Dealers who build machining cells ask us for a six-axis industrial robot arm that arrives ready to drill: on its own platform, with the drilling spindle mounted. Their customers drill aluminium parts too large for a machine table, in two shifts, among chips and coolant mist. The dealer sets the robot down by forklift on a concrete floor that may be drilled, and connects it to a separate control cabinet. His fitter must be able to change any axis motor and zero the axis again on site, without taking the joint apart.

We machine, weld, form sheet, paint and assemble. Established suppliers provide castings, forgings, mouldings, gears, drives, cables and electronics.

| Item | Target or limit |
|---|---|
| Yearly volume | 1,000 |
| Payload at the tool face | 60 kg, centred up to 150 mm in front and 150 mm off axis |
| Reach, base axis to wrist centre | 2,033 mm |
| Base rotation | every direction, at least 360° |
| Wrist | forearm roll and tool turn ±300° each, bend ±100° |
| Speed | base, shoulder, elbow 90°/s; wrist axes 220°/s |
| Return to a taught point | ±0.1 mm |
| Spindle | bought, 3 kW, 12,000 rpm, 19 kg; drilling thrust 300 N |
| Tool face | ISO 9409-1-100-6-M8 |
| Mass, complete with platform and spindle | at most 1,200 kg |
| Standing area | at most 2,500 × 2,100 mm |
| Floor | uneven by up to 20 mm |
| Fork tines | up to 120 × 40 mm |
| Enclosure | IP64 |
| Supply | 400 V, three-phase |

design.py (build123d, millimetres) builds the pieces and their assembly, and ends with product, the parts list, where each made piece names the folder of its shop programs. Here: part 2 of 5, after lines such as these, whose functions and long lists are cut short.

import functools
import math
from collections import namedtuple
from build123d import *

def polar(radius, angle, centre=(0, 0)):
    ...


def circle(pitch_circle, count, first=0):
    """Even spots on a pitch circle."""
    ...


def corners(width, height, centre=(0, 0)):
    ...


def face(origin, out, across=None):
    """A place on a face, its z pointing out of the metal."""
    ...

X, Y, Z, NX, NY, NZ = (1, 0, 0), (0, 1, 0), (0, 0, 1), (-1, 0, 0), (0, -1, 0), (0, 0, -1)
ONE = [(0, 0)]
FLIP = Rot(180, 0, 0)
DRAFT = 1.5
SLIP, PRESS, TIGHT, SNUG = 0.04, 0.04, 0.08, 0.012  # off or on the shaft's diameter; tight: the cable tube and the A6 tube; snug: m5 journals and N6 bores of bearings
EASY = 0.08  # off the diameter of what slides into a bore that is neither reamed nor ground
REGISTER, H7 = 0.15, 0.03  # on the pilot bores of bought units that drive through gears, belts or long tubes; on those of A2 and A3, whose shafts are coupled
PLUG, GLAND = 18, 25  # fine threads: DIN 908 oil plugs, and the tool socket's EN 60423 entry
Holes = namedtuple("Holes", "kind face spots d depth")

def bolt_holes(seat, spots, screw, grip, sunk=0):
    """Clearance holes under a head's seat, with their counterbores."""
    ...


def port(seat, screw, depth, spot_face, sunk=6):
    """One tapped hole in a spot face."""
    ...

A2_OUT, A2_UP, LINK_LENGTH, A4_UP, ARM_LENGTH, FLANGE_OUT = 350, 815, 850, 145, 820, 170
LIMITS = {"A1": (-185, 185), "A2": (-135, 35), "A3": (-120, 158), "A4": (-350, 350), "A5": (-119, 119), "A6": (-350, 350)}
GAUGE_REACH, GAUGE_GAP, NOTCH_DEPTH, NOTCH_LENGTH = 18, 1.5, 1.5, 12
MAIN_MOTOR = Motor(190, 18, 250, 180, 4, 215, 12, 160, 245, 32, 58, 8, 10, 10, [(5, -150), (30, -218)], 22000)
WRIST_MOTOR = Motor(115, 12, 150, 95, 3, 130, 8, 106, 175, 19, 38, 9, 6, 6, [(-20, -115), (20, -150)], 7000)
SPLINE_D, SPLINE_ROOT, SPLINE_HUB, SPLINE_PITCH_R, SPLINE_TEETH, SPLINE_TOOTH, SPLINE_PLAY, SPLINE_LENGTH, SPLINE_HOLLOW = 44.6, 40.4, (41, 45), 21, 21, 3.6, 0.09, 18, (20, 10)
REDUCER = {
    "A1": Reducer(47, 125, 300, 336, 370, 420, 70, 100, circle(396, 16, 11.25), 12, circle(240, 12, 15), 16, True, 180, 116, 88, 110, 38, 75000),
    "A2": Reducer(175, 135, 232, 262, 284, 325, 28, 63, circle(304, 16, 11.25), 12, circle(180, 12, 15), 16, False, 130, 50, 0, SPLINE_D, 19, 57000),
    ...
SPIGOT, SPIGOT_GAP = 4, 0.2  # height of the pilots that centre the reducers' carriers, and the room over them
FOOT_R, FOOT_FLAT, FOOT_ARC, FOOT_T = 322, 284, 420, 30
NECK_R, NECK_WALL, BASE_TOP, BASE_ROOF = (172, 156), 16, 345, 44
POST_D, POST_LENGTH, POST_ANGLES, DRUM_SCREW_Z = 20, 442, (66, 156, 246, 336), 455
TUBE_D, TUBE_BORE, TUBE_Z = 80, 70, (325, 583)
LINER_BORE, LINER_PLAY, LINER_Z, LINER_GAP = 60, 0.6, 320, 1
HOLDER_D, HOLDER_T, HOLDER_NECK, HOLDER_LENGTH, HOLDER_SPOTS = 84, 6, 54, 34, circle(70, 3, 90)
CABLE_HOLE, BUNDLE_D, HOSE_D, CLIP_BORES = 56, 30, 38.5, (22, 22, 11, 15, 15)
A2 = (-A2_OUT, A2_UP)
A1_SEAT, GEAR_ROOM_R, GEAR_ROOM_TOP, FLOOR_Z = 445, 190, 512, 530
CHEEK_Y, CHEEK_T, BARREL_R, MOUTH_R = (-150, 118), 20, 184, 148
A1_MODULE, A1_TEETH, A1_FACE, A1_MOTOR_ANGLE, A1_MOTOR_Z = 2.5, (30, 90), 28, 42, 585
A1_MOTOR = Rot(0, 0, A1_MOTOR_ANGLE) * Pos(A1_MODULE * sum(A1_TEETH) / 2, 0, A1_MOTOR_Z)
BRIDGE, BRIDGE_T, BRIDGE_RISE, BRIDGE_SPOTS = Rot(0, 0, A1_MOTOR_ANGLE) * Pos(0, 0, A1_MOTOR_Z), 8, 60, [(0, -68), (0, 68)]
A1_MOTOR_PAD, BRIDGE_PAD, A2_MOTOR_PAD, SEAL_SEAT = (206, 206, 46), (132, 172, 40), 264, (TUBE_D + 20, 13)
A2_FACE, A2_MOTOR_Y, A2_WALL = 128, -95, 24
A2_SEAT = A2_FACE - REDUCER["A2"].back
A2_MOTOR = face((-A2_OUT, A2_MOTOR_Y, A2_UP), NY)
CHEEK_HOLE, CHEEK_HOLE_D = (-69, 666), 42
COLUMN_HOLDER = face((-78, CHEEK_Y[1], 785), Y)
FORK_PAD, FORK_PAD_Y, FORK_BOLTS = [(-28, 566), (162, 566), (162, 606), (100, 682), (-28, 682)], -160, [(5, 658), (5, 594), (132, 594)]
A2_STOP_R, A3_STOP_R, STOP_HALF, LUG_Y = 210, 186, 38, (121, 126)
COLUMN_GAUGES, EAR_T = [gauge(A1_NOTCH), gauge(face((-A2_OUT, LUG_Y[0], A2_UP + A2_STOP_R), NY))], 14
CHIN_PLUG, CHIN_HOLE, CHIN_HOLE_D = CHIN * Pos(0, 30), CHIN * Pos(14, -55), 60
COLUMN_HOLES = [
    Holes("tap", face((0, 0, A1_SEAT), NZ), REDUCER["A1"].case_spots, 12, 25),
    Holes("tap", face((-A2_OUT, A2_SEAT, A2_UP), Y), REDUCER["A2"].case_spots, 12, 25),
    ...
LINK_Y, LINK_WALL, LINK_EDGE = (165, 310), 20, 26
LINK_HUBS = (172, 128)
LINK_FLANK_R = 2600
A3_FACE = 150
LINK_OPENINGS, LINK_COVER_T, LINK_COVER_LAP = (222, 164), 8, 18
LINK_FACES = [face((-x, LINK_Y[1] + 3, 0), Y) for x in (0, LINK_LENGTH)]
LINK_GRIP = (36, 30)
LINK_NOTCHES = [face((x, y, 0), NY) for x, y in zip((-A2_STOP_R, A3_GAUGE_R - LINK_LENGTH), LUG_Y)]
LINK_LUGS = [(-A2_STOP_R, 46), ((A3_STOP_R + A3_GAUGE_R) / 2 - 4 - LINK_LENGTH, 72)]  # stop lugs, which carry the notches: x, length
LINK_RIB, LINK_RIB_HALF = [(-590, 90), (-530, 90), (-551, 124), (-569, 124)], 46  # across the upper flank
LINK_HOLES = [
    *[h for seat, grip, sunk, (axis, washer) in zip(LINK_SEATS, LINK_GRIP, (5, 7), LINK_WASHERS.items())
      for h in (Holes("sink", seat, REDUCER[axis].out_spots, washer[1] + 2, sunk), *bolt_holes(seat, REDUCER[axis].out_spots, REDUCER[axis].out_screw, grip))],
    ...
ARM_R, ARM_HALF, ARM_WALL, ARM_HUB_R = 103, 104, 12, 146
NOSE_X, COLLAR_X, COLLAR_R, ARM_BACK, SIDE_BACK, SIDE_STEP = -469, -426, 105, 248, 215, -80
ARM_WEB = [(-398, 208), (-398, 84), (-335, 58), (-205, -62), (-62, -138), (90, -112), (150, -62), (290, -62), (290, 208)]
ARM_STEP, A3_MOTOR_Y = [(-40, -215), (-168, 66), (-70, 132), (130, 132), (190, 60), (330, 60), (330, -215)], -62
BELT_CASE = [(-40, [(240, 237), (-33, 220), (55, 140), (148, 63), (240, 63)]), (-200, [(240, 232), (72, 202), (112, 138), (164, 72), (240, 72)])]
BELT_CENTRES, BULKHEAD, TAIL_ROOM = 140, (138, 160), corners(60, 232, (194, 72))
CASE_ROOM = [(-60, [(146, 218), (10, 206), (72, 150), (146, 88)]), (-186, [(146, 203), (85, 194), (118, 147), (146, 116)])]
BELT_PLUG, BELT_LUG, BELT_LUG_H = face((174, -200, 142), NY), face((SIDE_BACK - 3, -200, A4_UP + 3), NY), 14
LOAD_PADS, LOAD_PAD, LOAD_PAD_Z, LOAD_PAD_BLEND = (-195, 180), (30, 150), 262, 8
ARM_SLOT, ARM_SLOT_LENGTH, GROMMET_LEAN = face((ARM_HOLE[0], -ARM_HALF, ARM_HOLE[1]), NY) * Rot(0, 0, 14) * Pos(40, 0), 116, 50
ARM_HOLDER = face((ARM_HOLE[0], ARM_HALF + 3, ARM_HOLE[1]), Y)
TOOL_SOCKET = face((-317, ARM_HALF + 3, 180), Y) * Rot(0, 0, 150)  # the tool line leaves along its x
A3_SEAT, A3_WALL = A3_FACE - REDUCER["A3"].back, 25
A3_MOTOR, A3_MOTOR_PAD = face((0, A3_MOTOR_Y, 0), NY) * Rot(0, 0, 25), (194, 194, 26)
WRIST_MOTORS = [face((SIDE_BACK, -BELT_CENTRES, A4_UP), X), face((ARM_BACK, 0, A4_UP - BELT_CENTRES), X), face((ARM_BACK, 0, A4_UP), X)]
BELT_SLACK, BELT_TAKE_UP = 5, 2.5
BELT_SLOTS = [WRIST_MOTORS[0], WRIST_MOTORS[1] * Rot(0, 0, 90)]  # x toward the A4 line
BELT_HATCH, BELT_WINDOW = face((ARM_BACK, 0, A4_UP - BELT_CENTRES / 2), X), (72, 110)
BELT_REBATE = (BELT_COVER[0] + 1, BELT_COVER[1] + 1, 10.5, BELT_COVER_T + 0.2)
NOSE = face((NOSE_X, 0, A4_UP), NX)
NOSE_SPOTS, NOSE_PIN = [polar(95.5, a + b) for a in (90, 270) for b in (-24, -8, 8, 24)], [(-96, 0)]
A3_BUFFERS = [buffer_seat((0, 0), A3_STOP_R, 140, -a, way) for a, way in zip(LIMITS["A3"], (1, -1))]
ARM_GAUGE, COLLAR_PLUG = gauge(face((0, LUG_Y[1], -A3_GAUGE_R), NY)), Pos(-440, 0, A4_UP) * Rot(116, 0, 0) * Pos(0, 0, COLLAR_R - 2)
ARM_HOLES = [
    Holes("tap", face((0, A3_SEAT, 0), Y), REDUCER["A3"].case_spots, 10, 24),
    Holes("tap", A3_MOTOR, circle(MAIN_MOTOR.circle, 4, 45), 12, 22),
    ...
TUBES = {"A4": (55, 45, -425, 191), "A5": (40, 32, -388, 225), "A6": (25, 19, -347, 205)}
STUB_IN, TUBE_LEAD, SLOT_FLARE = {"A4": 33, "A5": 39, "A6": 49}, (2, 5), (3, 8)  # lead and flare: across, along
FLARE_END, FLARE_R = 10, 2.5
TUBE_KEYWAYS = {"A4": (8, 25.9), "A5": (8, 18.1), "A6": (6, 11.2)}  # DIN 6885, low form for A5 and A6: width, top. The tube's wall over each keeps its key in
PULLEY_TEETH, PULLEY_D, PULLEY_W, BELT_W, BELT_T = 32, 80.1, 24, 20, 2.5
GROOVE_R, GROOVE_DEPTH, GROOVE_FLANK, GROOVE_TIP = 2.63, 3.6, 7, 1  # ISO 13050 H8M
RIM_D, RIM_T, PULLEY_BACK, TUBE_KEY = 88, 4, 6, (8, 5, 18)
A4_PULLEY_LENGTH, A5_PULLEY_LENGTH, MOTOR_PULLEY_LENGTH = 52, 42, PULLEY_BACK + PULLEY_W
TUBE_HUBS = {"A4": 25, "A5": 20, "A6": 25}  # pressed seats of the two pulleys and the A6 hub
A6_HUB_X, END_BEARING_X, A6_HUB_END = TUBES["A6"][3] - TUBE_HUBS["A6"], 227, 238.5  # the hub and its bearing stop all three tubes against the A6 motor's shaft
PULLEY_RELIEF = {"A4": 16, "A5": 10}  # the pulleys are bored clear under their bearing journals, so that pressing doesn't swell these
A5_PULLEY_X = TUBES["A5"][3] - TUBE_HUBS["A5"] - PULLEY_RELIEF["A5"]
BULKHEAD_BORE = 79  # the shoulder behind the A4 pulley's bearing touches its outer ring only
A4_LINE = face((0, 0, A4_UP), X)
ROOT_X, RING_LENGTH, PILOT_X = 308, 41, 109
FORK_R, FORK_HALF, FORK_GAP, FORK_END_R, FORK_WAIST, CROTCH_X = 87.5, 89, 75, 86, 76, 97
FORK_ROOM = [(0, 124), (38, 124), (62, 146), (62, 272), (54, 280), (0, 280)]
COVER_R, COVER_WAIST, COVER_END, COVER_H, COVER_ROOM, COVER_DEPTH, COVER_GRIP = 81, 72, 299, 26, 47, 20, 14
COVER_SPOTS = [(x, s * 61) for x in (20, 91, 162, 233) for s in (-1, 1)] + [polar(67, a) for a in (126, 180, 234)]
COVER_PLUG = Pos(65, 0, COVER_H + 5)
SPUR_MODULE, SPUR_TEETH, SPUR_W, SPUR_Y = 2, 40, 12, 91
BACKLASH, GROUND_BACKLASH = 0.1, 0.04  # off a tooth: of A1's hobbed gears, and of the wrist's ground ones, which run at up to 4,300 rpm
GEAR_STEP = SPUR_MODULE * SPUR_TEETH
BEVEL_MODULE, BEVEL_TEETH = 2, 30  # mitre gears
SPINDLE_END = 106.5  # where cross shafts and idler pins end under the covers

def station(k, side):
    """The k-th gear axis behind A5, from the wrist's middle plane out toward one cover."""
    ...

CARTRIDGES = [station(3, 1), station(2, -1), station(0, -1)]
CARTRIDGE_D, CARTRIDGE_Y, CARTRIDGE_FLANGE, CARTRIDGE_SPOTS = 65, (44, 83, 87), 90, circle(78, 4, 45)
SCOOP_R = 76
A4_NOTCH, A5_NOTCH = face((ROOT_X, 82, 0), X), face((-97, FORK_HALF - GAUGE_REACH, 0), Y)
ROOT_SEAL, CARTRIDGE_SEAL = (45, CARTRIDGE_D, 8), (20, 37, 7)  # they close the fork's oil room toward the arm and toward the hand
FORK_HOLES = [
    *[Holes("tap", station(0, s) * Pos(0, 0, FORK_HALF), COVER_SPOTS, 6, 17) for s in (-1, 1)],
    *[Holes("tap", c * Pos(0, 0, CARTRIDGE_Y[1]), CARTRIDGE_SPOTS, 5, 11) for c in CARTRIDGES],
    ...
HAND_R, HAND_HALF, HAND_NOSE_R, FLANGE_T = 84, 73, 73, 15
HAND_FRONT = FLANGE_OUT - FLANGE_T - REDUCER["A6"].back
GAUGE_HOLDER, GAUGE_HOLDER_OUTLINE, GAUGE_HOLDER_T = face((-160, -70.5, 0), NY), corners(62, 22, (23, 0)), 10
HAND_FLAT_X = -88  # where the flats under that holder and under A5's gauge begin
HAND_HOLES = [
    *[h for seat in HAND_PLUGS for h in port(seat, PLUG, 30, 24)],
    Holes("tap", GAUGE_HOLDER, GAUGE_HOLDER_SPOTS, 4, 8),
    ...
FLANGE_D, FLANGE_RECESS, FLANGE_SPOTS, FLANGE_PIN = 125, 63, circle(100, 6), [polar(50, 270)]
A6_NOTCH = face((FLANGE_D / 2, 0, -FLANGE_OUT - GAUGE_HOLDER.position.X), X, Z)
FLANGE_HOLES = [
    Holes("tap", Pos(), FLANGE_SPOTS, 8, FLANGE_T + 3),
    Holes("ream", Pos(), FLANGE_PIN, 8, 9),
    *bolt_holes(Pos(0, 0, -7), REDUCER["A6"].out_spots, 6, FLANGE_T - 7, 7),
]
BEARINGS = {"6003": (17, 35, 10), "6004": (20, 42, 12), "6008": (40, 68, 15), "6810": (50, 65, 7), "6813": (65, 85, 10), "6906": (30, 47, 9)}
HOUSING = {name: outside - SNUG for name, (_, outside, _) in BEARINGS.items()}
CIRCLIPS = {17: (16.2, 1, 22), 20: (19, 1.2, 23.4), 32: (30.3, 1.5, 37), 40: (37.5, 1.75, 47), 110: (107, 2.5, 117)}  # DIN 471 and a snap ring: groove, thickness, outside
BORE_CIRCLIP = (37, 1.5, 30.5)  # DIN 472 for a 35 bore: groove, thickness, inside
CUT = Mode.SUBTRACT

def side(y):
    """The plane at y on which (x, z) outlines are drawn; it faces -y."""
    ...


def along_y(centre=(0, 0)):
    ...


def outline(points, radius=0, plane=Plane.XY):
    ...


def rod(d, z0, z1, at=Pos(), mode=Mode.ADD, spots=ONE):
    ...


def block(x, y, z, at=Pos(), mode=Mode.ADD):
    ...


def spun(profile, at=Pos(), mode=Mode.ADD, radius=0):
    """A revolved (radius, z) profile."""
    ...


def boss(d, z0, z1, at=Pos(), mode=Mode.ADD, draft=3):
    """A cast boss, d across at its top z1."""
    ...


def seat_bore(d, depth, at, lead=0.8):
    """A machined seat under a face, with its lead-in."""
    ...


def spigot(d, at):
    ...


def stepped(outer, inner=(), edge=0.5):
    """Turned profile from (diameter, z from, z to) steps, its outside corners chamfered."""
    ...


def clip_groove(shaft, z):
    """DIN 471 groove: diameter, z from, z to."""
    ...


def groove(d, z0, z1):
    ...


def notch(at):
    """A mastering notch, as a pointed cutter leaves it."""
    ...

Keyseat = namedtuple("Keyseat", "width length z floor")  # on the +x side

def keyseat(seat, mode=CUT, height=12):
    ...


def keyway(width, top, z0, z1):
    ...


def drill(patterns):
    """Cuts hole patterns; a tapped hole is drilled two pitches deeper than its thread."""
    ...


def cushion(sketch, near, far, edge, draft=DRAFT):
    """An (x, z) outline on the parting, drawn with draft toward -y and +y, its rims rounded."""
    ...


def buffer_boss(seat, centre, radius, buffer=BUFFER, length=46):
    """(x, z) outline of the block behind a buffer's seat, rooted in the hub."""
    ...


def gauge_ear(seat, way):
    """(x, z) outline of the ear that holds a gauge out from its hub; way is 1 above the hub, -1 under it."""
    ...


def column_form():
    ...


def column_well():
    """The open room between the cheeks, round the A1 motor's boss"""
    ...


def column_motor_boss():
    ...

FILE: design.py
@functools.cache
def column_rooms():
    """The oil rooms of A1 and A2, and the mouth round the A2 motor."""
    a1, a2 = REDUCER["A1"], REDUCER["A2"]
    with BuildPart() as part:
        spun([(0, A1_SEAT - 10), (a1.pilot / 2 - 3, A1_SEAT - 10), (a1.pilot / 2 - 3, A1_SEAT + 14), (GEAR_ROOM_R, A1_SEAT + 22), (GEAR_ROOM_R + 3, GEAR_ROOM_TOP - 6), (GEAR_ROOM_R - 3, GEAR_ROOM_TOP), (0, GEAR_ROOM_TOP)])
        rod(TUBE_D + 12, GEAR_ROOM_TOP - 5, A1_MOTOR_Z + 10)
        spun([(0, -119), (44, -119), (44, -62), (MAIN_MOTOR.pilot / 2 - 3, -16), (MAIN_MOTOR.pilot / 2 - 3, 10), (0, 10)], A1_MOTOR)
        wall, pilot, skirt = A2_MOTOR_Y + A2_WALL, a2.pilot / 2, a2.flange / 2 + 4
        spun([(0, CHEEK_Y[0] - 10), (MOUTH_R + 6, CHEEK_Y[0] - 10), (MOUTH_R + 6, CHEEK_Y[0] - 1), (MOUTH_R, CHEEK_Y[0] + 5), (MOUTH_R - 2, A2_MOTOR_Y - 2), (MOUTH_R - 8, A2_MOTOR_Y + 4), (131, A2_MOTOR_Y + 4), (127, A2_MOTOR_Y - 3),
              (MAIN_MOTOR.pilot / 2 - 3, A2_MOTOR_Y - 3), (MAIN_MOTOR.pilot / 2 - 3, wall), (pilot + 4, wall), (pilot + 16, wall + 12), (pilot + 16, A2_SEAT - 56), (pilot + 2, A2_SEAT - 36), (pilot + 2, A2_SEAT - 20), (pilot - 3, A2_SEAT - 14),
              (pilot - 3, A2_SEAT + 3), (skirt, A2_SEAT + 3), (skirt + 2, CHEEK_Y[1] + 1), (BARREL_R - 4, CHEEK_Y[1] + 1), (BARREL_R - 4, CHEEK_Y[1] + 45), (0, CHEEK_Y[1] + 45)], along_y(A2))
        rod(CHEEK_HOLE_D, CHEEK_Y[0] - 10, CHEEK_Y[0] + CHEEK_T + 10, along_y(CHEEK_HOLE))
        rod(CABLE_HOLE, 10, -CHEEK_T - 10, COLUMN_HOLDER)
        rod(CHIN_HOLE_D, 10, -40, CHIN_HOLE)
    return part.part


def make_rotating_column():
    with BuildPart() as part:
        add(column_form())
        add(column_well(), mode=CUT)
        add(column_motor_boss())
        add(column_rooms(), mode=CUT)
        extrude(column_motor_boss().faces().sort_by(Axis.Z)[-1], -3, mode=CUT)
        block((-60, 200), (FORK_PAD_Y - 5, FORK_PAD_Y), (550, 700), mode=CUT)
        seat_bore(REDUCER["A1"].pilot + REGISTER, 22, face((0, 0, A1_SEAT), NZ))
        seat_bore(MAIN_MOTOR.pilot + REGISTER, 8, A1_MOTOR)
        seat_bore(*SEAL_SEAT, Pos(0, 0, A1_MOTOR_Z))
        rod(REDUCER["A2"].flange + 3, A2_SEAT, A2_SEAT + 5, along_y(A2), CUT)
        seat_bore(REDUCER["A2"].pilot + H7, 22, along_y(A2) * Pos(0, 0, A2_SEAT))
        rod(A2_MOTOR_PAD, 0, 5, A2_MOTOR, CUT)
        seat_bore(MAIN_MOTOR.pilot + H7, A2_WALL, A2_MOTOR)
        drill(COLUMN_HOLES)
    return part.part


def link_outline(less=0):
    """Two hubs, joined by hollow arcs that touch both."""
    big, small = LINK_HUBS
    a, b = big + LINK_FLANK_R, small + LINK_FLANK_R
    x = (b * b - a * a - LINK_LENGTH ** 2) / (2 * LINK_LENGTH)
    z = math.sqrt(a * a - x * x)
    first, second = math.degrees(math.atan2(z, x)), math.degrees(math.atan2(z, x + LINK_LENGTH))
    with BuildSketch(side(sum(LINK_Y) / 2)) as sketch:
        with BuildLine():
            ThreePointArc(*[polar(big - less, t) for t in (-first, 0, first)])
            ThreePointArc(polar(big - less, first), (x, z - LINK_FLANK_R - less), polar(small - less, second, (-LINK_LENGTH, 0)))
            ThreePointArc(*[polar(small - less, t, (-LINK_LENGTH, 0)) for t in (second, 180, -second)])
            ThreePointArc(polar(small - less, -second, (-LINK_LENGTH, 0)), (x, LINK_FLANK_R + less - z), polar(big - less, -first))
        make_face()
    return sketch.sketch


@functools.cache
def link_form():
    half = (LINK_Y[1] - LINK_Y[0]) / 2
    with BuildPart() as part:
        add(cushion(link_outline(), half, half, LINK_EDGE))
        for x, r, y, opening in zip((0, -LINK_LENGTH), LINK_HUBS, (A2_FACE, A3_FACE), LINK_OPENINGS):
            boss(2 * r - 10, LINK_Y[0] + LINK_EDGE, y - 3, along_y((x, 0)), draft=2)
            boss(opening + 2 * LINK_COVER_LAP + 4, LINK_Y[1] - 10, LINK_Y[1] + 6, along_y((x, 0)), draft=10)
        for (x, length), y in zip(LINK_LUGS, LUG_Y):
            with BuildPart() as lug:
                extrude(outline(corners(length, 2 * STOP_HALF + 2, (x, 0)), 9, side(LINK_Y[0] + 4)), LINK_Y[0] + 6 - y, taper=2)
                fillet(lug.faces().sort_by(Axis.Y)[0].edges(), 5)
        with BuildPart() as swell:
            extrude(outline(corners(110, 170, (-A2_STOP_R + 10, 0)), 44, side(LINK_Y[0] + 1)), 9, taper=40)
            fillet(swell.faces().sort_by(Axis.Y)[0].edges(), 14)
        add(cushion(outline(LINK_RIB, 9, side(sum(LINK_Y) / 2)), LINK_RIB_HALF, LINK_RIB_HALF, 5))
    return part.part


@functools.cache
def link_room():
    half = (LINK_Y[1] - LINK_Y[0]) / 2 - LINK_WALL
    with BuildPart() as part:
        add(cushion(link_outline(LINK_WALL), half, half, 12))
        for at, d in zip(LINK_FACES, LINK_OPENINGS):
            rod(d, -40, 10, at)
        boss(LINK_OPENINGS[0], LINK_Y[0] + LINK_WALL + 1, A2_FACE + LINK_GRIP[0] + 3, along_y(), draft=45)
    return part.part


def make_link_arm():
    with BuildPart() as part:
        add(link_form())
        add(link_room(), mode=CUT)
        for x, r, y, axis, cover in zip((0, -LINK_LENGTH), LINK_HUBS, (A2_FACE, A3_FACE), ("A2", "A3"), LINK_FACES):
            rod(2 * r, 0, 5, face((x, y, 0), NY), CUT)
            spigot(REDUCER[axis].recess, face((x, y, 0), NY))
            rod(2 * r, 0, 5, cover, CUT)
        for (x, _), y, at in zip(LINK_LUGS, LUG_Y, LINK_NOTCHES):
            rod(100, 0, 5, face((x, y, 0), NY), CUT)
            notch(at)
        drill(LINK_HOLES)
    return part.part


def inset(points, by):
    """A polygon with each side moved inward."""
    turn = math.copysign(1, sum(a[0] * b[1] - a[1] * b[0] for a, b in zip(points, points[1:] + points[:1])))
    ways = [(Vector(b) - Vector(a)).normalized() for a, b in zip(points, points[1:] + points[:1])]
    moved = [Vector(p) + Vector(0, 0, turn).cross(a + b) / (1 + a.dot(b)) * by for p, a, b in zip(points, ways[-1:] + ways, ways)]
    return [(v.X, v.Y) for v in moved]


@functools.cache
def arm_form():
    with BuildPart() as part:
        spun([(0, NOSE_X - 3), (COLLAR_R, NOSE_X - 3), (COLLAR_R, COLLAR_X), (ARM_R, COLLAR_X + 2), (ARM_R, 290), (0, 290)], A4_LINE * Rot(0, 0, -90))
        for x in LOAD_PADS:
            add(cushion(outline(corners(LOAD_PAD[0], 70, (x, LOAD_PAD_Z - 35)), 9, side(0)), LOAD_PAD[1] / 2, LOAD_PAD[1] / 2, 5))
            fillet(part.edges(Select.NEW), LOAD_PAD_BLEND)
        add(cushion(outline(ARM_WEB, 30, side(0)), ARM_HALF, ARM_HALF, 16))
        for y in (A3_MOTOR_Y - 20, A3_FACE - 12):
            boss(2 * ARM_HUB_R - 2 * abs(y) * math.tan(math.radians(DRAFT)), 0, y, along_y(), draft=DRAFT)
        extrude(outline(ARM_STEP, 22, side(A3_MOTOR_Y - 3)), 60, taper=-4, mode=CUT)
        with BuildPart() as case:
            loft([outline(points, 0, side(y)) for y, points in BELT_CASE], ruled=True)
            fillet(case.edges().filter_by_position(Axis.Y, -300, BELT_CASE[0][0] - 1).filter_by_position(Axis.X, -100, 230), 14)
        boss(18, -1, BELT_LUG_H, BELT_LUG, draft=8)
        block((SIDE_BACK + 3, 340), (-300, SIDE_STEP - 2), (0, 300), mode=CUT)
        block((ARM_BACK + 3, 340), (-300, 300), (-200, 300), mode=CUT)
        for seat in A3_BUFFERS:
            extrude(outline(buffer_boss(seat, (0, 0), ARM_HUB_R - 16), 7, side(ARM_HALF - 8)), -62, taper=DRAFT)
        extrude(outline(gauge_ear(ARM_GAUGE, -1), 10, side(ARM_GAUGE.position.Y)), -EAR_T, taper=DRAFT)
        boss(HOLDER_D + 4, -30, 3, ARM_HOLDER)
        boss(36, -14, 3, TOOL_SOCKET)
    return part.part


@functools.cache
def arm_room():
    """Shaft and cable room, belt room and the A3 oil room"""
    a3, inner = REDUCER["A3"], ARM_R - ARM_WALL
    with BuildPart() as part:
        nose = REDUCER["A4"].flange / 2 - 3
        spun([(0, NOSE_X - 12), (nose, NOSE_X - 12), (nose, COLLAR_X), (inner, COLLAR_X + 20), (inner, BULKHEAD[0]), (0, BULKHEAD[0])], A4_LINE * Rot(0, 0, -90))
        add(cushion(outline(inset(ARM_WEB, ARM_WALL), 18, side(0)), ARM_HALF - ARM_WALL, ARM_HALF - ARM_WALL, 8))
        block((BULKHEAD[0], 340), (-200, 200), (-200, 300), mode=CUT)
        extrude(outline(inset(ARM_STEP, -ARM_WALL - 2), 30, side(A3_MOTOR_Y + ARM_WALL)), 80, mode=CUT)
        spun([(0, -100), (128, -100), (128, 60), (ARM_HUB_R, 80), (ARM_HUB_R, 120), (0, 120)], along_y(), CUT)
        block((-100, 140), (-120, 120), (-200, -40), mode=CUT)
        rod(72, -160, BULKHEAD[1] + 5, A4_LINE)
        for angle, width, back in ((180, 98, SIDE_BACK), (270, 100, ARM_BACK)):
            with BuildSketch(Plane(A4_LINE).offset(BULKHEAD[1] + 2)):
                with Locations(polar(BELT_CENTRES / 2, angle)):
                    SlotCenterToCenter(BELT_CENTRES, width, rotation=angle)
            extrude(amount=back - ARM_WALL - BULKHEAD[1] - 2)
        for at in WRIST_MOTORS:
            rod(WRIST_MOTOR.pilot - 5, -ARM_WALL - 2, 12, at)
        rod(40, -30, 8, BELT_PLUG)
        loft([outline(points, 8, side(y)) for y, points in CASE_ROOM], ruled=True)
        extrude(outline(TAIL_ROOM, 14, side(ARM_HALF - ARM_WALL - 2)), 70)
        pilot, skirt = a3.pilot / 2, a3.flange / 2 + 4
        spun([(0, A3_MOTOR_Y - 12), (MAIN_MOTOR.pilot / 2 - 3, A3_MOTOR_Y - 12), (MAIN_MOTOR.pilot / 2 - 3, A3_MOTOR_Y + 20), (pilot - 3, A3_MOTOR_Y + 34), (pilot - 3, 30), (pilot + 2, 38), (pilot + 2, A3_SEAT - 20), (pilot - 3, A3_SEAT - 14),
              (pilot - 3, A3_SEAT + 3), (skirt, A3_SEAT + 3), (skirt + 2, A3_FACE - 11), (skirt + 8, A3_FACE - 11), (skirt + 8, A3_FACE + 14), (0, A3_FACE + 14)], along_y())
        rod(CABLE_HOLE, -40, 12, ARM_HOLDER)
        with BuildSketch(Plane(ARM_SLOT).offset(10)):
            SlotOverall(ARM_SLOT_LENGTH, CABLE_HOLE)
        extrude(amount=-44)
    return part.part


def make_arm_housing():
    with BuildPart() as part:
        add(arm_form())
        add(arm_room(), mode=CUT)
        rod(2 * COLLAR_R + 10, 0, 5, NOSE, CUT)
        seat_bore(REDUCER["A4"].flange + REGISTER, 30, NOSE)
        block((SIDE_BACK, 340), (-300, SIDE_STEP), (0, 300), mode=CUT)
        block((ARM_BACK, 340), (-300, 300), (-200, 300), mode=CUT)
        for at in WRIST_MOTORS:
            seat_bore(WRIST_MOTOR.pilot + REGISTER, ARM_WALL + 1, at)
        for at in BELT_SLOTS:
            with BuildSketch(Plane(at)):
                SlotCenterPoint(((BELT_SLACK - BELT_TAKE_UP) / 2, 0), (BELT_SLACK, 0), WRIST_MOTOR.pilot + 2 * REGISTER)
            extrude(amount=-ARM_WALL - 1, mode=CUT)
        seat_bore(HOUSING["6813"], BEARINGS["6813"][2] + 2, A4_LINE * Pos(0, 0, BULKHEAD[1] + 2))
        rod(BULKHEAD_BORE, BULKHEAD[0] - 1, BULKHEAD[1], A4_LINE, CUT)
        extrude(outline(corners(*BELT_WINDOW), 0, Plane(BELT_HATCH)), -ARM_WALL - 1, mode=CUT)
        extrude(outline(corners(*BELT_REBATE[:2]), BELT_REBATE[2], Plane(BELT_HATCH)), -BELT_REBATE[3], mode=CUT)
        extrude(outline(corners(*A3_MOTOR_PAD[:2]), A3_MOTOR_PAD[2], Plane(A3_MOTOR)), 4, mode=CUT)
        seat_bore(MAIN_MOTOR.pilot + H7, A3_WALL, A3_MOTOR)
        rod(REDUCER["A3"].flange + 3, A3_SEAT, A3_SEAT + 5, along_y(), CUT)
        seat_bore(REDUCER["A3"].pilot + H7, 22, along_y() * Pos(0, 0, A3_SEAT))
        rod(HOLDER_D + 8, 0, 5, ARM_HOLDER, CUT)
        rod(40, 0, 5, TOOL_SOCKET, CUT)
        drill(ARM_HOLES)
    return part.part


def cheek_outline(nose, waist, end, corner, plane):
    """A wrist cheek or its cover: round about A5, tapering to the root."""
    lean = math.degrees(math.asin((nose - waist) / end))
    top, bottom = polar(nose, 90 - lean), polar(nose, lean - 90)
    with BuildSketch(plane) as sketch:
        with BuildLine():
            ThreePointArc(top, (-nose, 0), bottom)
            Polyline(bottom, (end, -waist), (end, waist), top)
        make_face()
        fillet(sketch.vertices().group_by(Axis.X)[-1], corner)
    return sketch.sketch


@functools.cache
def fork_form():
    with BuildPart() as part:
        add(cushion(cheek_outline(FORK_END_R + 1, FORK_WAIST, ROOT_X - 3, 42, side(0)), FORK_HALF + 2, FORK_HALF + 2, 0))
        rod(2 * FORK_R, CROTCH_X - 10, ROOT_X + 2, face((0, 0, 0), X, Z))
        ear = [(A5_NOTCH.position.X + u, v) for u, v in ((22, -28), (22, 28), (-12, 11), (-12, -11))]
        extrude(outline(ear, 8, side(FORK_GAP)), FORK_GAP - FORK_HALF - 2, taper=DRAFT)
    return part.part


@functools.cache
def fork_gap():
    """Room for the swivel housing, with a scoop for its nose at each end of A5."""
    with BuildPart() as part:
        extrude(outline(corners(240, 2 * FORK_GAP + 4, (CROTCH_X - 120, 0)), 8), 100, both=True)
        for a in LIMITS["A5"]:
            rod(2 * SCOOP_R, 0, 170, Rot(0, a, 0) * face((0, 0, 0), NX))
        for s, top in ((1, FORK_GAP - 2), (-1, FORK_GAP)):
            boss(REDUCER["A5"].carrier + 2, FORK_GAP + 3, top, station(0, s), CUT, 20)
    return part.part


@functools.cache
def fork_room():
    with BuildPart() as part:
        spun(FORK_ROOM, face((0, 0, 0), X, Z))
        rod(CARTRIDGE_D - 5, 270, ROOT_X + 16, face((0, 0, 0), X))
        for c in CARTRIDGES:
            rod(CARTRIDGE_D - 5, 30, FORK_HALF + 10, c)
    return part.part

def make_wrist_fork():
    root = face((ROOT_X, 0, 0), X)
    with BuildPart() as part:
        add(fork_form())
        rod(2 * FORK_R + 10, 0, 5, root, CUT)
        spigot(REDUCER["A4"].recess, root)
        add(fork_gap(), mode=CUT)
        add(fork_room(), mode=CUT)
        block((-120, ROOT_X + 10), (-FORK_HALF, FORK_HALF), (-100, 100), mode=Mode.INTERSECT)
        block((-62, 62), (FORK_GAP - 5, FORK_GAP), (-62, 62), mode=CUT)
        rod(CARTRIDGE_D, -30, 0, root, CUT)
        seat_bore(HOUSING["6008"], BEARINGS["6008"][2], root * Pos(0, 0, SPIGOT))
        seat_bore(HOUSING["6003"], PILOT_X + BEARINGS["6003"][2] - CROTCH_X, face((CROTCH_X, 0, 0), NX))
        rod(30, CROTCH_X, FORK_ROOM[0][1] + 2, face((0, 0, 0), X), CUT)
        rod(*PILOT_GROOVE, face((0, 0, 0), X), CUT)
        for c in CARTRIDGES:
            rod(CARTRIDGE_FLANGE + 1, CARTRIDGE_Y[1], FORK_HALF, c, CUT)
            seat_bore(CARTRIDGE_D, CARTRIDGE_Y[1] - 30, c * Pos(0, 0, CARTRIDGE_Y[1]))
        notch(A4_NOTCH)
        drill(FORK_HOLES)
    return part.part


@functools.cache
def cover_form():
    with BuildPart() as part:
        extrude(cheek_outline(COVER_R, COVER_WAIST, COVER_END, 40, Plane.XY.offset(-2)), COVER_H + 2, taper=4)
        fillet(part.faces().sort_by(Axis.Z)[-1].edges(), 19)
        boss(38, -8, 2, COVER_PLUG, draft=15)
    return part.part


@functools.cache
def cover_room():
    with BuildPart() as part:
        with BuildSketch(Plane.XY.offset(-3)):
            SlotCenterPoint((1.5 * GEAR_STEP, 0), (0, 0), 2 * COVER_ROOM + 2)
        extrude(amount=COVER_DEPTH + 3, taper=3)
        fillet(part.faces().sort_by(Axis.Z)[-1].edges(), 3)
    return part.part


COVER_HOLES = [*bolt_holes(Pos(0, 0, COVER_GRIP), COVER_SPOTS, 6, COVER_GRIP, COVER_H - COVER_GRIP + 1), *port(COVER_PLUG, PLUG, 16, 24, 3)]


def make_wrist_cover():
    with BuildPart() as part:
        add(cover_form())
        add(cover_room(), mode=CUT)
        split(bisect_by=Plane.XY)
        drill(COVER_HOLES)
    return part.part


@functools.cache
def hand_form():
    with BuildPart() as part:
        spun([(0, -HAND_HALF - 2), (HAND_R - 5, -HAND_HALF - 2), (HAND_R - 2, -HAND_HALF + 4), (HAND_R, 0), (HAND_R - 2, HAND_HALF - 4), (HAND_R - 5, HAND_HALF + 2), (0, HAND_HALF + 2)], along_y())
        spun([(0, 20), (HAND_NOSE_R - 4, 20), (HAND_NOSE_R - 3, HAND_R + 4), (HAND_NOSE_R - 0.5, HAND_R + 8), (HAND_NOSE_R - 0.5, HAND_FRONT + 2), (0, HAND_FRONT + 2)], face((0, 0, 0), NX, Z))
    return part.part


@functools.cache
def hand_room():
    floor, back = FORK_GAP - REDUCER["A5"].length, FLANGE_OUT - FLANGE_T - REDUCER["A6"].length
    with BuildPart() as part:
        spun([(0, -HAND_HALF - 10), (39, -HAND_HALF - 10), (39, -50), (54, -40), (54, floor + 2), (REDUCER["A5"].pilot / 2 - 2, floor + 2), (REDUCER["A5"].pilot / 2 - 2, HAND_HALF + 10), (0, HAND_HALF + 10)], along_y())
        spun([(0, 20), (33, 20), (33, back + 1), (REDUCER["A6"].pilot / 2 - 2, back + 1), (REDUCER["A6"].pilot / 2 - 2, HAND_FRONT + 10), (0, HAND_FRONT + 10)], face((0, 0, 0), NX, Z))
    return part.part


def make_swivel_housing():
    a5, a6 = REDUCER["A5"], REDUCER["A6"]
    with BuildPart() as part:
        add(hand_form())
        add(hand_room(), mode=CUT)
        block((-HAND_FRONT, 100), (-HAND_HALF, HAND_HALF), (-100, 100), mode=Mode.INTERSECT)
        seat_bore(a5.pilot, HAND_HALF - FORK_GAP + a5.length, station(0, 1) * Pos(0, 0, HAND_HALF))
        seat_bore(HOUSING["6813"], 19, station(0, -1) * Pos(0, 0, HAND_HALF))
        seat_bore(a6.pilot, a6.length - a6.back + 1, face((-HAND_FRONT, 0, 0), NX))
        for y in (A5_NOTCH.position.Y, GAUGE_HOLDER.position.Y):
            block((-HAND_FRONT, HAND_FLAT_X), (y, 2 * y), (-40, 40), mode=CUT)
        notch(A5_NOTCH)
        drill(HAND_HOLES)
    return part.part


# ================================================================ Turned pieces
def turned(profile, holes=(), keyseats=()):
    with BuildPart() as part:
        spun(profile)
        drill(holes)
        for seat in keyseats:
            keyseat(seat)
    return part.part


CABLE_TUBE = stepped([(TUBE_D + TIGHT, 0, 24), (TUBE_D, 24, TUBE_Z[1] - TUBE_Z[0])], [(TUBE_BORE, 0, TUBE_Z[1] - TUBE_Z[0])], 1)
LINER_TOP = A1_MOTOR_Z + BRIDGE_RISE - LINER_GAP
TUBE_LINER = stepped([(TUBE_BORE - LINER_PLAY, LINER_Z, TUBE_Z[1]), (TUBE_D - 2, TUBE_Z[1], LINER_TOP)], [(LINER_BORE, LINER_Z, LINER_TOP)], 2)
POST = stepped([(POST_D, 0, POST_LENGTH)], edge=1)
POST_HOLES = [Holes("tap", FLIP, ONE, 8, 18), Holes("tap", face((POST_D / 2, 0, DRUM_SCREW_Z - FOOT_T + 2), X), ONE, 6, POST_D + 3)]
# A screw and washer in the motor's shaft clamp the keyed sleeve against the shaft's shoulder; its splined mouth slides onto the reducer
SLEEVE_HUB, SLEEVE_ROOM = MAIN_MOTOR.reach - MAIN_MOTOR.shoulder + 1, (46, 9)
SLEEVE_SPLINE = SLEEVE_HUB + SLEEVE_ROOM[1]
SLEEVE_LENGTH = SLEEVE_SPLINE + SPLINE_LENGTH
SLEEVE = stepped([(54, 0, SLEEVE_LENGTH)], [(MAIN_MOTOR.shaft, 0, SLEEVE_HUB), (SPLINE_HUB[0], SLEEVE_HUB, SLEEVE_LENGTH)], 0.8)
MAIN_KEYWAY, WRIST_KEYWAY, SPUR_KEYWAY, BEVEL_KEYWAY, HOLLOW_KEYWAY, CENTRE_KEYWAY = (10, 19.3), (6, 12.3), (6, 12.8), (5, 10.8), (5, 17.2), (16, 59.3)  # DIN 6885: width, top
WRIST_RING = stepped([(2 * COLLAR_R, 0, RING_LENGTH)], [(REDUCER["A4"].pilot, 0, RING_LENGTH)], 1)
RING_GAUGE = Pos(A4_NOTCH.position.Y, 0, REDUCER["A4"].front) * Rot(0, 135, 0) * Pos(0, 0, GAUGE_REACH + 0.5)  # it leans toward the fork's root
RING_HOLES = [*bolt_holes(Pos(0, 0, RING_LENGTH - 9), NOSE_SPOTS, 8, RING_LENGTH - 9, 9), Holes("tap", FLIP, REDUCER["A4"].case_spots, 6, 14), Holes("ream", FLIP, NOSE_PIN, 8, 11),
              *port(RING_GAUGE, 8, 22, 20, 26)]
TOOL_FLANGE = stepped([(REDUCER["A6"].recess - SLIP, -FLANGE_T - SPIGOT, -FLANGE_T), (FLANGE_D, -FLANGE_T, 0)], [(0, -FLANGE_T - SPIGOT, -6), (FLANGE_RECESS, -6, 0)])
CARTRIDGE_JOURNAL = CARTRIDGE_D - 0.02  # g6: it locates the gears in the fork, and carries the swivel's bearing
CARTRIDGE = stepped([(CARTRIDGE_JOURNAL, *CARTRIDGE_Y[:2]), (CARTRIDGE_FLANGE, *CARTRIDGE_Y[1:])], [(HOUSING["6004"], CARTRIDGE_Y[0], CARTRIDGE_Y[0] + 12), (CARTRIDGE_SEAL[1], CARTRIDGE_Y[0] + 12, CARTRIDGE_Y[2] - 12), (HOUSING["6004"], CARTRIDGE_Y[2] - 12, CARTRIDGE_Y[2])])
CARTRIDGE_HOLES = bolt_holes(Pos(0, 0, CARTRIDGE_Y[2]), CARTRIDGE_SPOTS, 5, 4)
SPUR_TOP = SPUR_Y + SPUR_W
SPUR_GROOVE, SPUR_SEAT = clip_groove(20, SPUR_TOP), Keyseat(6, 14, SPUR_TOP - 8, 6.5)
IDLER_PIN = stepped([(16 + PRESS, FORK_GAP + 2.5, FORK_HALF), (24, FORK_HALF, SPUR_Y), (20, SPUR_Y, SPINDLE_END)])
# The keyed A5 input shaft slides into the reducer, and a screw down its middle draws it onto the socket's floor, so that no force passes the reducer's bearings
A5_SOCKET, A5_SCREW_SEAT = FORK_GAP - 28, SPINDLE_END - 6
A5_INPUT_HOLES = bolt_holes(Pos(0, 0, A5_SCREW_SEAT), ONE, 5, A5_SCREW_SEAT - A5_SOCKET, SPINDLE_END - A5_SCREW_SEAT)
A5_INPUT, A5_INPUT_SEATS = stepped([(20 - 0.02, A5_SOCKET, FORK_GAP), (24, FORK_GAP, CARTRIDGE_Y[2]), (20 - 0.02, CARTRIDGE_Y[2], SPINDLE_END)]), [SPUR_SEAT, SPUR_SEAT._replace(z=A5_SOCKET + 12)]
# Mitre gears have their cone's apex at the origin and their back toward +z. Each lies between two shim packs, whose leaves are moved over to set the mesh.
BEVEL_NOSE, BEVEL_TOE, BEVEL_BACK, SHIM = 17, 22, 40, 0.5
BEVEL_CLIP, BEVEL_SHOULDER = BEVEL_TOE - SHIM, BEVEL_BACK + SHIM
BEVEL_SEAT, BEVEL_GROOVE = Keyseat(5, 14, (BEVEL_TOE + BEVEL_BACK) / 2, 5.5), clip_groove(17, BEVEL_CLIP - 1.1)
BEVEL_SHAFT = stepped([(17 + SNUG, BEVEL_NOSE, BEVEL_SHOULDER), (25, BEVEL_SHOULDER, CARTRIDGE_Y[0]), (20 + SNUG, CARTRIDGE_Y[0], SPINDLE_END)])
A6_APEX, A5_APEX = 2 * GEAR_STEP, 3 * GEAR_STEP
A6_STUB, A5_STUB = (ARM_LENGTH + TUBES[a][2] for a in ("A6", "A5"))
A6_TAIL = A6_STUB + STUB_IN["A6"]
A6_INPUT = stepped([(17 + SNUG, PILOT_X - 4, A6_APEX + BEVEL_SHOULDER), (20, A6_APEX + BEVEL_SHOULDER, A6_STUB - 1), (19 - SLIP, A6_STUB - 1, A6_TAIL)])
A6_INPUT_SEATS = [BEVEL_SEAT._replace(z=A6_APEX + BEVEL_SEAT.z), Keyseat(6, 20, A6_TAIL - 17, 7)]
# The 6003 locates the A6 input gear both ways. Its outer ring is shimmed tight between the fork's shoulder and a bore circlip,
# and its inner ring, a spacer and the gear between the shaft's circlip and shoulder
A6_INPUT_GROOVES, PILOT_CLIP_X, PILOT_BACK = [clip_groove(17, PILOT_X - CIRCLIPS[17][1])], PILOT_X - SHIM - BORE_CIRCLIP[1], PILOT_X + BEARINGS["6003"][2]
PILOT_GROOVE = (BORE_CIRCLIP[0], PILOT_CLIP_X, PILOT_CLIP_X + 1.6)
GEAR_SPACER_LENGTH = A6_APEX + BEVEL_CLIP - PILOT_BACK
GEAR_SPACER = stepped([(22, 0, GEAR_SPACER_LENGTH)], [(17.2, 0, GEAR_SPACER_LENGTH)], 0.3)
# The A6 shaft runs through the hollow bevel shaft in a drawn-cup needle bearing (N6 seat). The seal behind it keeps the oil off the belts
A5_JOURNAL, A5_TAIL, A5_TAIL_D = ROOT_X + SPIGOT - A5_APEX, A5_STUB + STUB_IN["A5"] - A5_APEX, TUBES["A5"][1] - EASY
NEEDLE_SEAT = (26 - SNUG, 42, 60)
NEEDLE_CUP = (20.02, 26.02, 0, 12)  # HK2012: the thin cup is made oversize, and takes its size from the seat
HOLLOW_STEPS = [(32 + SNUG, BEVEL_NOSE, BEVEL_SHOULDER), (ROOT_SEAL[0], BEVEL_SHOULDER, A5_JOURNAL - 15), (40 + SNUG, A5_JOURNAL - 15, A5_JOURNAL + 5), (A5_TAIL_D, A5_JOURNAL + 5, A5_TAIL)]
HOLLOW_SHAFT = stepped(HOLLOW_STEPS, [(26.2, BEVEL_NOSE, NEEDLE_SEAT[1] - 2), NEEDLE_SEAT, (21, NEEDLE_SEAT[2], A5_TAIL)])
HOLLOW_SHAFT_SEATS = [BEVEL_SEAT._replace(floor=14.1), Keyseat(TUBE_KEY[0], TUBE_KEY[2], A5_TAIL - 14, TUBES["A5"][1] / 2 - 3.1)]
HOLLOW_SHAFT_GROOVES = [clip_groove(32, BEVEL_CLIP - 1.6), clip_groove(40, A5_JOURNAL)]
ROOT_SHIM = (62, REDUCER["A4"].recess - 0.1)  # it lies in the recess of the A4 reducer's carrier, and holds the 6008's outer ring against the gear's thrust
CENTRE_DEPTH = 3
END_WASHERS = {"main": (40, 11, 8), "wrist": (28, 6.6, 3)}


def make_cable_tube():
    return turned(CABLE_TUBE)


def make_tube_liner():
    return turned(TUBE_LINER)


def make_drum_post():
    return turned(POST, POST_HOLES)


def spline(tip, play=0):
    """Outline of the spline, a tooth on +x. The 30 degree involute flanks are drawn straight"""
    flank = [(d / 2, SPLINE_TOOTH / 2 + play - (d / 2 - SPLINE_PITCH_R) * math.tan(math.radians(30))) for d in (SPLINE_ROOT, tip)]
    tooth = [Vector(x, s * y) for s in (-1, 1) for x, y in flank[::-s]]
    return [tuple(p.rotate(Axis.Z, 360 * k / SPLINE_TEETH))[:2] for k in range(SPLINE_TEETH) for p in tooth]


def make_input_sleeve():
    with BuildPart() as part:
        spun(SLEEVE)
        rod(SLEEVE_ROOM[0], SLEEVE_HUB, SLEEVE_SPLINE, mode=CUT)
        keyway(*MAIN_KEYWAY, 0, SLEEVE_HUB)
        extrude(outline(spline(SPLINE_HUB[1], SPLINE_PLAY), 0, Plane.XY.offset(SLEEVE_SPLINE)), SPLINE_LENGTH, mode=CUT)
    return part.part


def make_wrist_ring():
    return turned(WRIST_RING, RING_HOLES)


def make_tool_flange():
    with BuildPart() as part:
        add(turned(TOOL_FLANGE, FLANGE_HOLES))
        notch(A6_NOTCH)
    return part.part


def make_bearing_cartridge():
    return turned(CARTRIDGE, CARTRIDGE_HOLES)


def shaft(profile, keyseats, grooves, holes=()):
    with BuildPart() as part:
        add(turned(profile, holes, keyseats))
        for g in grooves:
            groove(*g)
    return part.part


def make_idler_pin():
    return shaft(IDLER_PIN, (), [SPUR_GROOVE])


def make_a5_input_shaft():
    return shaft(A5_INPUT, A5_INPUT_SEATS, [SPUR_GROOVE], A5_INPUT_HOLES)


def make_bevel_shaft():
    return shaft(BEVEL_SHAFT, [BEVEL_SEAT, SPUR_SEAT], [BEVEL_GROOVE, SPUR_GROOVE])


def make_hollow_bevel_shaft():
    return shaft(HOLLOW_SHAFT, HOLLOW_SHAFT_SEATS, HOLLOW_SHAFT_GROOVES)


def make_a6_input_shaft():
    with BuildPart() as part:
        add(shaft(A6_INPUT, A6_INPUT_SEATS, A6_INPUT_GROOVES))
        spun([(0, 0), (CENTRE_DEPTH * math.tan(math.radians(30)), 0), (0, CENTRE_DEPTH)], Pos(0, 0, PILOT_X - 4), CUT)
    return part.part


def make_gear_spacer():
    return turned(GEAR_SPACER)


def tube_sizes(axis):
    """Profile of a drive tube, its front end on z = 0, the seat of its pulley's key, and the hole into which its keyway runs out."""
    d, bore, front, rear = TUBES[axis]
    length, hub, socket = rear - front, TUBE_HUBS[axis], STUB_IN[axis] + 2
    run_out = Holes("drill", face((d / 2, 0, STUB_IN[axis]), X), ONE, TUBE_KEYWAYS[axis][0] + 2, (d - bore) / 2 + 2)
    profile = stepped([(d, 0, length - hub), (d - 1 + (TIGHT if axis == "A6" else PRESS), length - hub, length)], [(bore, 0, socket), (bore - 1, socket, length)])
    pulley_seats = [Keyseat(TUBE_KEY[0], TUBE_KEY[2], length - hub / 2, d / 2 - 3)] * (axis != "A6")
    return [*profile[:-2], (bore / 2, TUBE_LEAD[1]), (bore / 2 + TUBE_LEAD[0], 0)], pulley_seats, run_out


def flare_half(axis, z):
    """Half the width of a keyway's flared mouth at z."""
    return TUBE_KEYWAYS[axis][0] / 2 + SLOT_FLARE[0] * (1 - z / SLOT_FLARE[1])


def make_drive_tube(axis):
    profile, seats, run_out = tube_sizes(axis)
    flare = [(s * flare_half(axis, z), z) for s in (1, -1) for z in (-s * FLARE_END, s * FLARE_END)]
    with BuildPart() as part:
        add(turned(profile, [run_out], seats))
        keyway(*TUBE_KEYWAYS[axis], 0, STUB_IN[axis])
        extrude(outline(flare, FLARE_R, Plane.YZ), TUBES[axis][0], mode=CUT)
    return part.part


# The A6 hub is pressed on its tube and slides onto the motor's key. Its wall is closed under the bearing, whose rings both turn under the belt's pull and are both pressed
A6_HUB_SEAT, A6_HUB_LENGTH, A6_HUB_SOCKET = END_BEARING_X - A6_HUB_X, A6_HUB_END - A6_HUB_X, TUBE_HUBS["A6"] + 1
A6_HUB_COLLAR = A6_HUB_SEAT + BEARINGS["6906"][2]
A6_HUB = stepped([(29, 0, A6_HUB_SEAT), (BEARINGS["6906"][0] + SNUG, A6_HUB_SEAT, A6_HUB_COLLAR), (34, A6_HUB_COLLAR, A6_HUB_LENGTH)],
                 [(TUBES["A6"][0] - 1, 0, A6_HUB_SOCKET), (WRIST_MOTOR.shaft, A6_HUB_SOCKET, A6_HUB_LENGTH)])


def make_a6_hub():
    with BuildPart() as part:
        spun(A6_HUB)
        keyway(*WRIST_KEYWAY, A6_HUB_SOCKET, A6_HUB_LENGTH)
    return part.part


# ================================================================ Gears and pulleys
def tooth_half(module, pitch, r, backlash):
    """Half the angle that a 20 degree involute tooth takes at radius r."""
    involute = lambda a: math.tan(a) - a
    pressure = math.radians(20)
    return math.degrees((math.pi * module / 2 - backlash) / (2 * pitch) + involute(pressure) - involute(math.acos(min(1, pitch * math.cos(pressure) / r))))


def spur_teeth(module, teeth, backlash, z0, z1):
    """Cuts the teeth into the blank, a tooth on +x."""
    pitch = module * teeth / 2
    root, tip = pitch - 1.25 * module, pitch + 1.05 * module

    def flank(r, s, turn):
        return polar(r, turn + s * tooth_half(module, pitch, r, backlash))

    edges = []
    for k in range(teeth):
        a, b = 360 * k / teeth, 360 * (k + 1) / teeth
        edges += [Edge.make_three_point_arc(*[flank(r, -1, a) for r in (root, pitch, tip)]), Edge.make_line(flank(tip, -1, a), flank(tip, 1, a)),
                  Edge.make_three_point_arc(*[flank(r, 1, a) for r in (tip, pitch, root)]), Edge.make_line(flank(root, 1, a), flank(root, -1, b))]
    extrude(Pos(0, 0, z0) * Face(Wire(edges)), z1 - z0, dir=Z, mode=Mode.INTERSECT)


def tip_d(module, teeth):
    return module * (teeth + 2)


A1_GEAR_Z = BASE_TOP + REDUCER["A1"].length + 1
A1_PINION_LENGTH, A1_PINION_SINK = A1_MOTOR_Z - MAIN_MOTOR.shoulder - A1_GEAR_Z - 1, 20
A1_PINION = stepped([(tip_d(A1_MODULE, A1_TEETH[0]), 0, A1_FACE), (52, A1_FACE, A1_PINION_LENGTH)], [(END_WASHERS["main"][0] + 1, 0, A1_PINION_SINK), (MAIN_MOTOR.shaft, A1_PINION_SINK, A1_PINION_LENGTH)])
CENTRE_GEAR = stepped([(tip_d(A1_MODULE, A1_TEETH[1]), 0, A1_FACE - 2)], [(REDUCER["A1"].stub, 0, A1_FACE - 2)])
SPUR_GEAR = stepped([(30, CARTRIDGE_Y[2], SPUR_Y), (tip_d(SPUR_MODULE, SPUR_TEETH), SPUR_Y, SPUR_TOP)], [(20, CARTRIDGE_Y[2], SPUR_TOP)])
IDLER_GEAR = stepped([(tip_d(SPUR_MODULE, SPUR_TEETH), SPUR_Y, SPUR_TOP + 1.5)], [(HOUSING["6004"], SPUR_Y, SPUR_TOP), (38, SPUR_TOP, SPUR_TOP + 1.5)])


def spur_gear(profile, module, teeth, backlash, key=None):
    ends = min(z for _, z in profile), max(z for _, z in profile)
    with BuildPart() as part:
        spun(profile)
        if key:
            keyway(*key, *ends)
        spur_teeth(module, teeth, backlash, ends[0] - 1, ends[1] + 1)
    return part.part


def make_a1_pinion():
    return spur_gear(A1_PINION, A1_MODULE, A1_TEETH[0], BACKLASH, MAIN_KEYWAY)


def make_centre_gear():
    return spur_gear(CENTRE_GEAR, A1_MODULE, A1_TEETH[1], BACKLASH, CENTRE_KEYWAY)


def make_spur_gear():
    return spur_gear(SPUR_GEAR, SPUR_MODULE, SPUR_TEETH, GROUND_BACKLASH, SPUR_KEYWAY)


def make_idler_gear():
    return spur_gear(IDLER_GEAR, SPUR_MODULE, SPUR_TEETH, GROUND_BACKLASH)


BEVEL_PITCH = BEVEL_MODULE * BEVEL_TEETH / 2
BEVEL_HEAD = [(24.1, BEVEL_TOE), (31.4, 28.6), (27, 33), (22.5, 33), (22.5, BEVEL_BACK)]


def gap_point(height, s, scale):
    """A point of the tooth gap on +x, so high over the pitch cone; scale is 1 on the back cone and 0 at the apex."""
    cone = BEVEL_PITCH * math.sqrt(2)
    along, across = polar(cone + height, s * (90 * BEVEL_MODULE / cone - tooth_half(BEVEL_MODULE, cone, cone + height, GROUND_BACKLASH)))
    return Vector(along / math.sqrt(2), across, 2 * BEVEL_PITCH - along / math.sqrt(2)) * scale


def make_bevel_pinion(bore, key):
    """A Zerol mitre gear; its teeth are drawn without their lengthwise curve"""
    sections = []
    for scale in (0.6, 1.15):
        left, right = ([gap_point(h * BEVEL_MODULE, s, scale) for h in (-1.2, 0, 1.15)] for s in (1, -1))
        sections.append(Wire([Edge.make_three_point_arc(*left), Edge.make_line(left[2], right[2]), Edge.make_three_point_arc(*right[::-1]), Edge.make_line(right[0], left[0])]))
    gap, r = Solid.make_loft(sections, ruled=True), bore / 2
    with BuildPart() as part:
        spun([(r + 0.5, BEVEL_TOE), *BEVEL_HEAD, (r + 0.5, BEVEL_BACK), (r, BEVEL_BACK - 0.5), (r, BEVEL_TOE + 0.5)])
        keyway(*key, BEVEL_TOE, BEVEL_BACK)
        add([Rot(0, 0, 360 * (k + 0.5) / BEVEL_TEETH) * gap for k in range(BEVEL_TEETH)], mode=CUT, clean=False)
    return part.part


END_SEAT = END_BEARING_X - A5_PULLEY_X
# Pulleys: profile, length, toothed width, keyway. Each belt runs between the rear rim of its motor's pulley and the front rim of its tube's, and slips on over their open ends.
PULLEYS = {
    "motor": (stepped([(RIM_D, 0, PULLEY_BACK), (PULLEY_D, PULLEY_BACK, MOTOR_PULLEY_LENGTH)], [(WRIST_MOTOR.shaft, 0, MOTOR_PULLEY_LENGTH)]), MOTOR_PULLEY_LENGTH, PULLEY_W, WRIST_KEYWAY),
    "A4": (stepped([(65 + SNUG, 0, 10), (70, 10, 26 - RIM_T), (RIM_D, 26 - RIM_T, 26), (PULLEY_D, 26, A4_PULLEY_LENGTH)],
                   [(55.4, 0, PULLEY_RELIEF["A4"]), (54, PULLEY_RELIEF["A4"], 43), (61, 43, 45), (HOUSING["6810"], 45, A4_PULLEY_LENGTH)]), A4_PULLEY_LENGTH, 26, (8, 29.8)),
    "A5": (stepped([(50 + SNUG, 0, 7), (54, 7, 14 - RIM_T), (RIM_D, 14 - RIM_T, 14), (PULLEY_D, 14, A5_PULLEY_LENGTH)],
                   [(40.4, 0, PULLEY_RELIEF["A5"]), (39, PULLEY_RELIEF["A5"], END_SEAT - 2), (43, END_SEAT - 2, END_SEAT), (HOUSING["6906"], END_SEAT, A5_PULLEY_LENGTH)]), A5_PULLEY_LENGTH, A5_PULLEY_LENGTH - 14, (8, 22.3)),
}
# The pins of the press reach the 6810's outer ring through the A5 pulley
PRESS_PIN_D, PRESS_PIN_SPOTS = 5, circle(62, 4, 45)
PULLEY_HOLES = {"A5": [Holes("drill", Pos(0, 0, A5_PULLEY_LENGTH), PRESS_PIN_SPOTS, PRESS_PIN_D, PULLEYS["A5"][2] + RIM_T + 0.5)]}


def groove_side(aside=0):
    """One side of the pulley groove on +x, or a line so far off it: the root, the two ends of the flank, and the end of the tip's round."""
    centre, along, across = Vector(PULLEY_D / 2 - GROOVE_DEPTH + GROOVE_R, 0), Vector(polar(1, GROOVE_FLANK)), Vector(polar(1, GROOVE_FLANK + 90))
    start = centre + across * (GROOVE_R + GROOVE_TIP)
    flank = along * (math.sqrt((PULLEY_D / 2 - GROOVE_TIP) ** 2 - start.dot(across) ** 2) - start.dot(along))
    foot = centre + across * (GROOVE_R - aside)
    return [(p.X, p.Y) for p in (centre - Vector(GROOVE_R - aside, 0), foot, foot + flank, (start + flank).normalized() * (PULLEY_D / 2 + aside))]


def make_pulley(kind):
    profile, length, width, key = PULLEYS[kind]
    root, foot, top, tip = groove_side()
    with BuildPart() as part:
        spun(profile)
        keyway(*key, 0, length)
        with BuildSketch(Plane.XY.offset(length - width)):
            with BuildLine():
                RadiusArc(root, foot, GROOVE_R)
                Line(foot, top)
                RadiusArc(top, tip, -GROOVE_TIP)
                Polyline(tip, (tip[0] + 1, tip[1]), (tip[0] + 1, 0))
                mirror(about=Plane.XZ)
            gap = make_face(mode=Mode.PRIVATE)
            with PolarLocations(0, PULLEY_TEETH):
                add(gap)
        extrude(amount=width, mode=CUT)
        drill(PULLEY_HOLES.get(kind, ()))
    return part.part
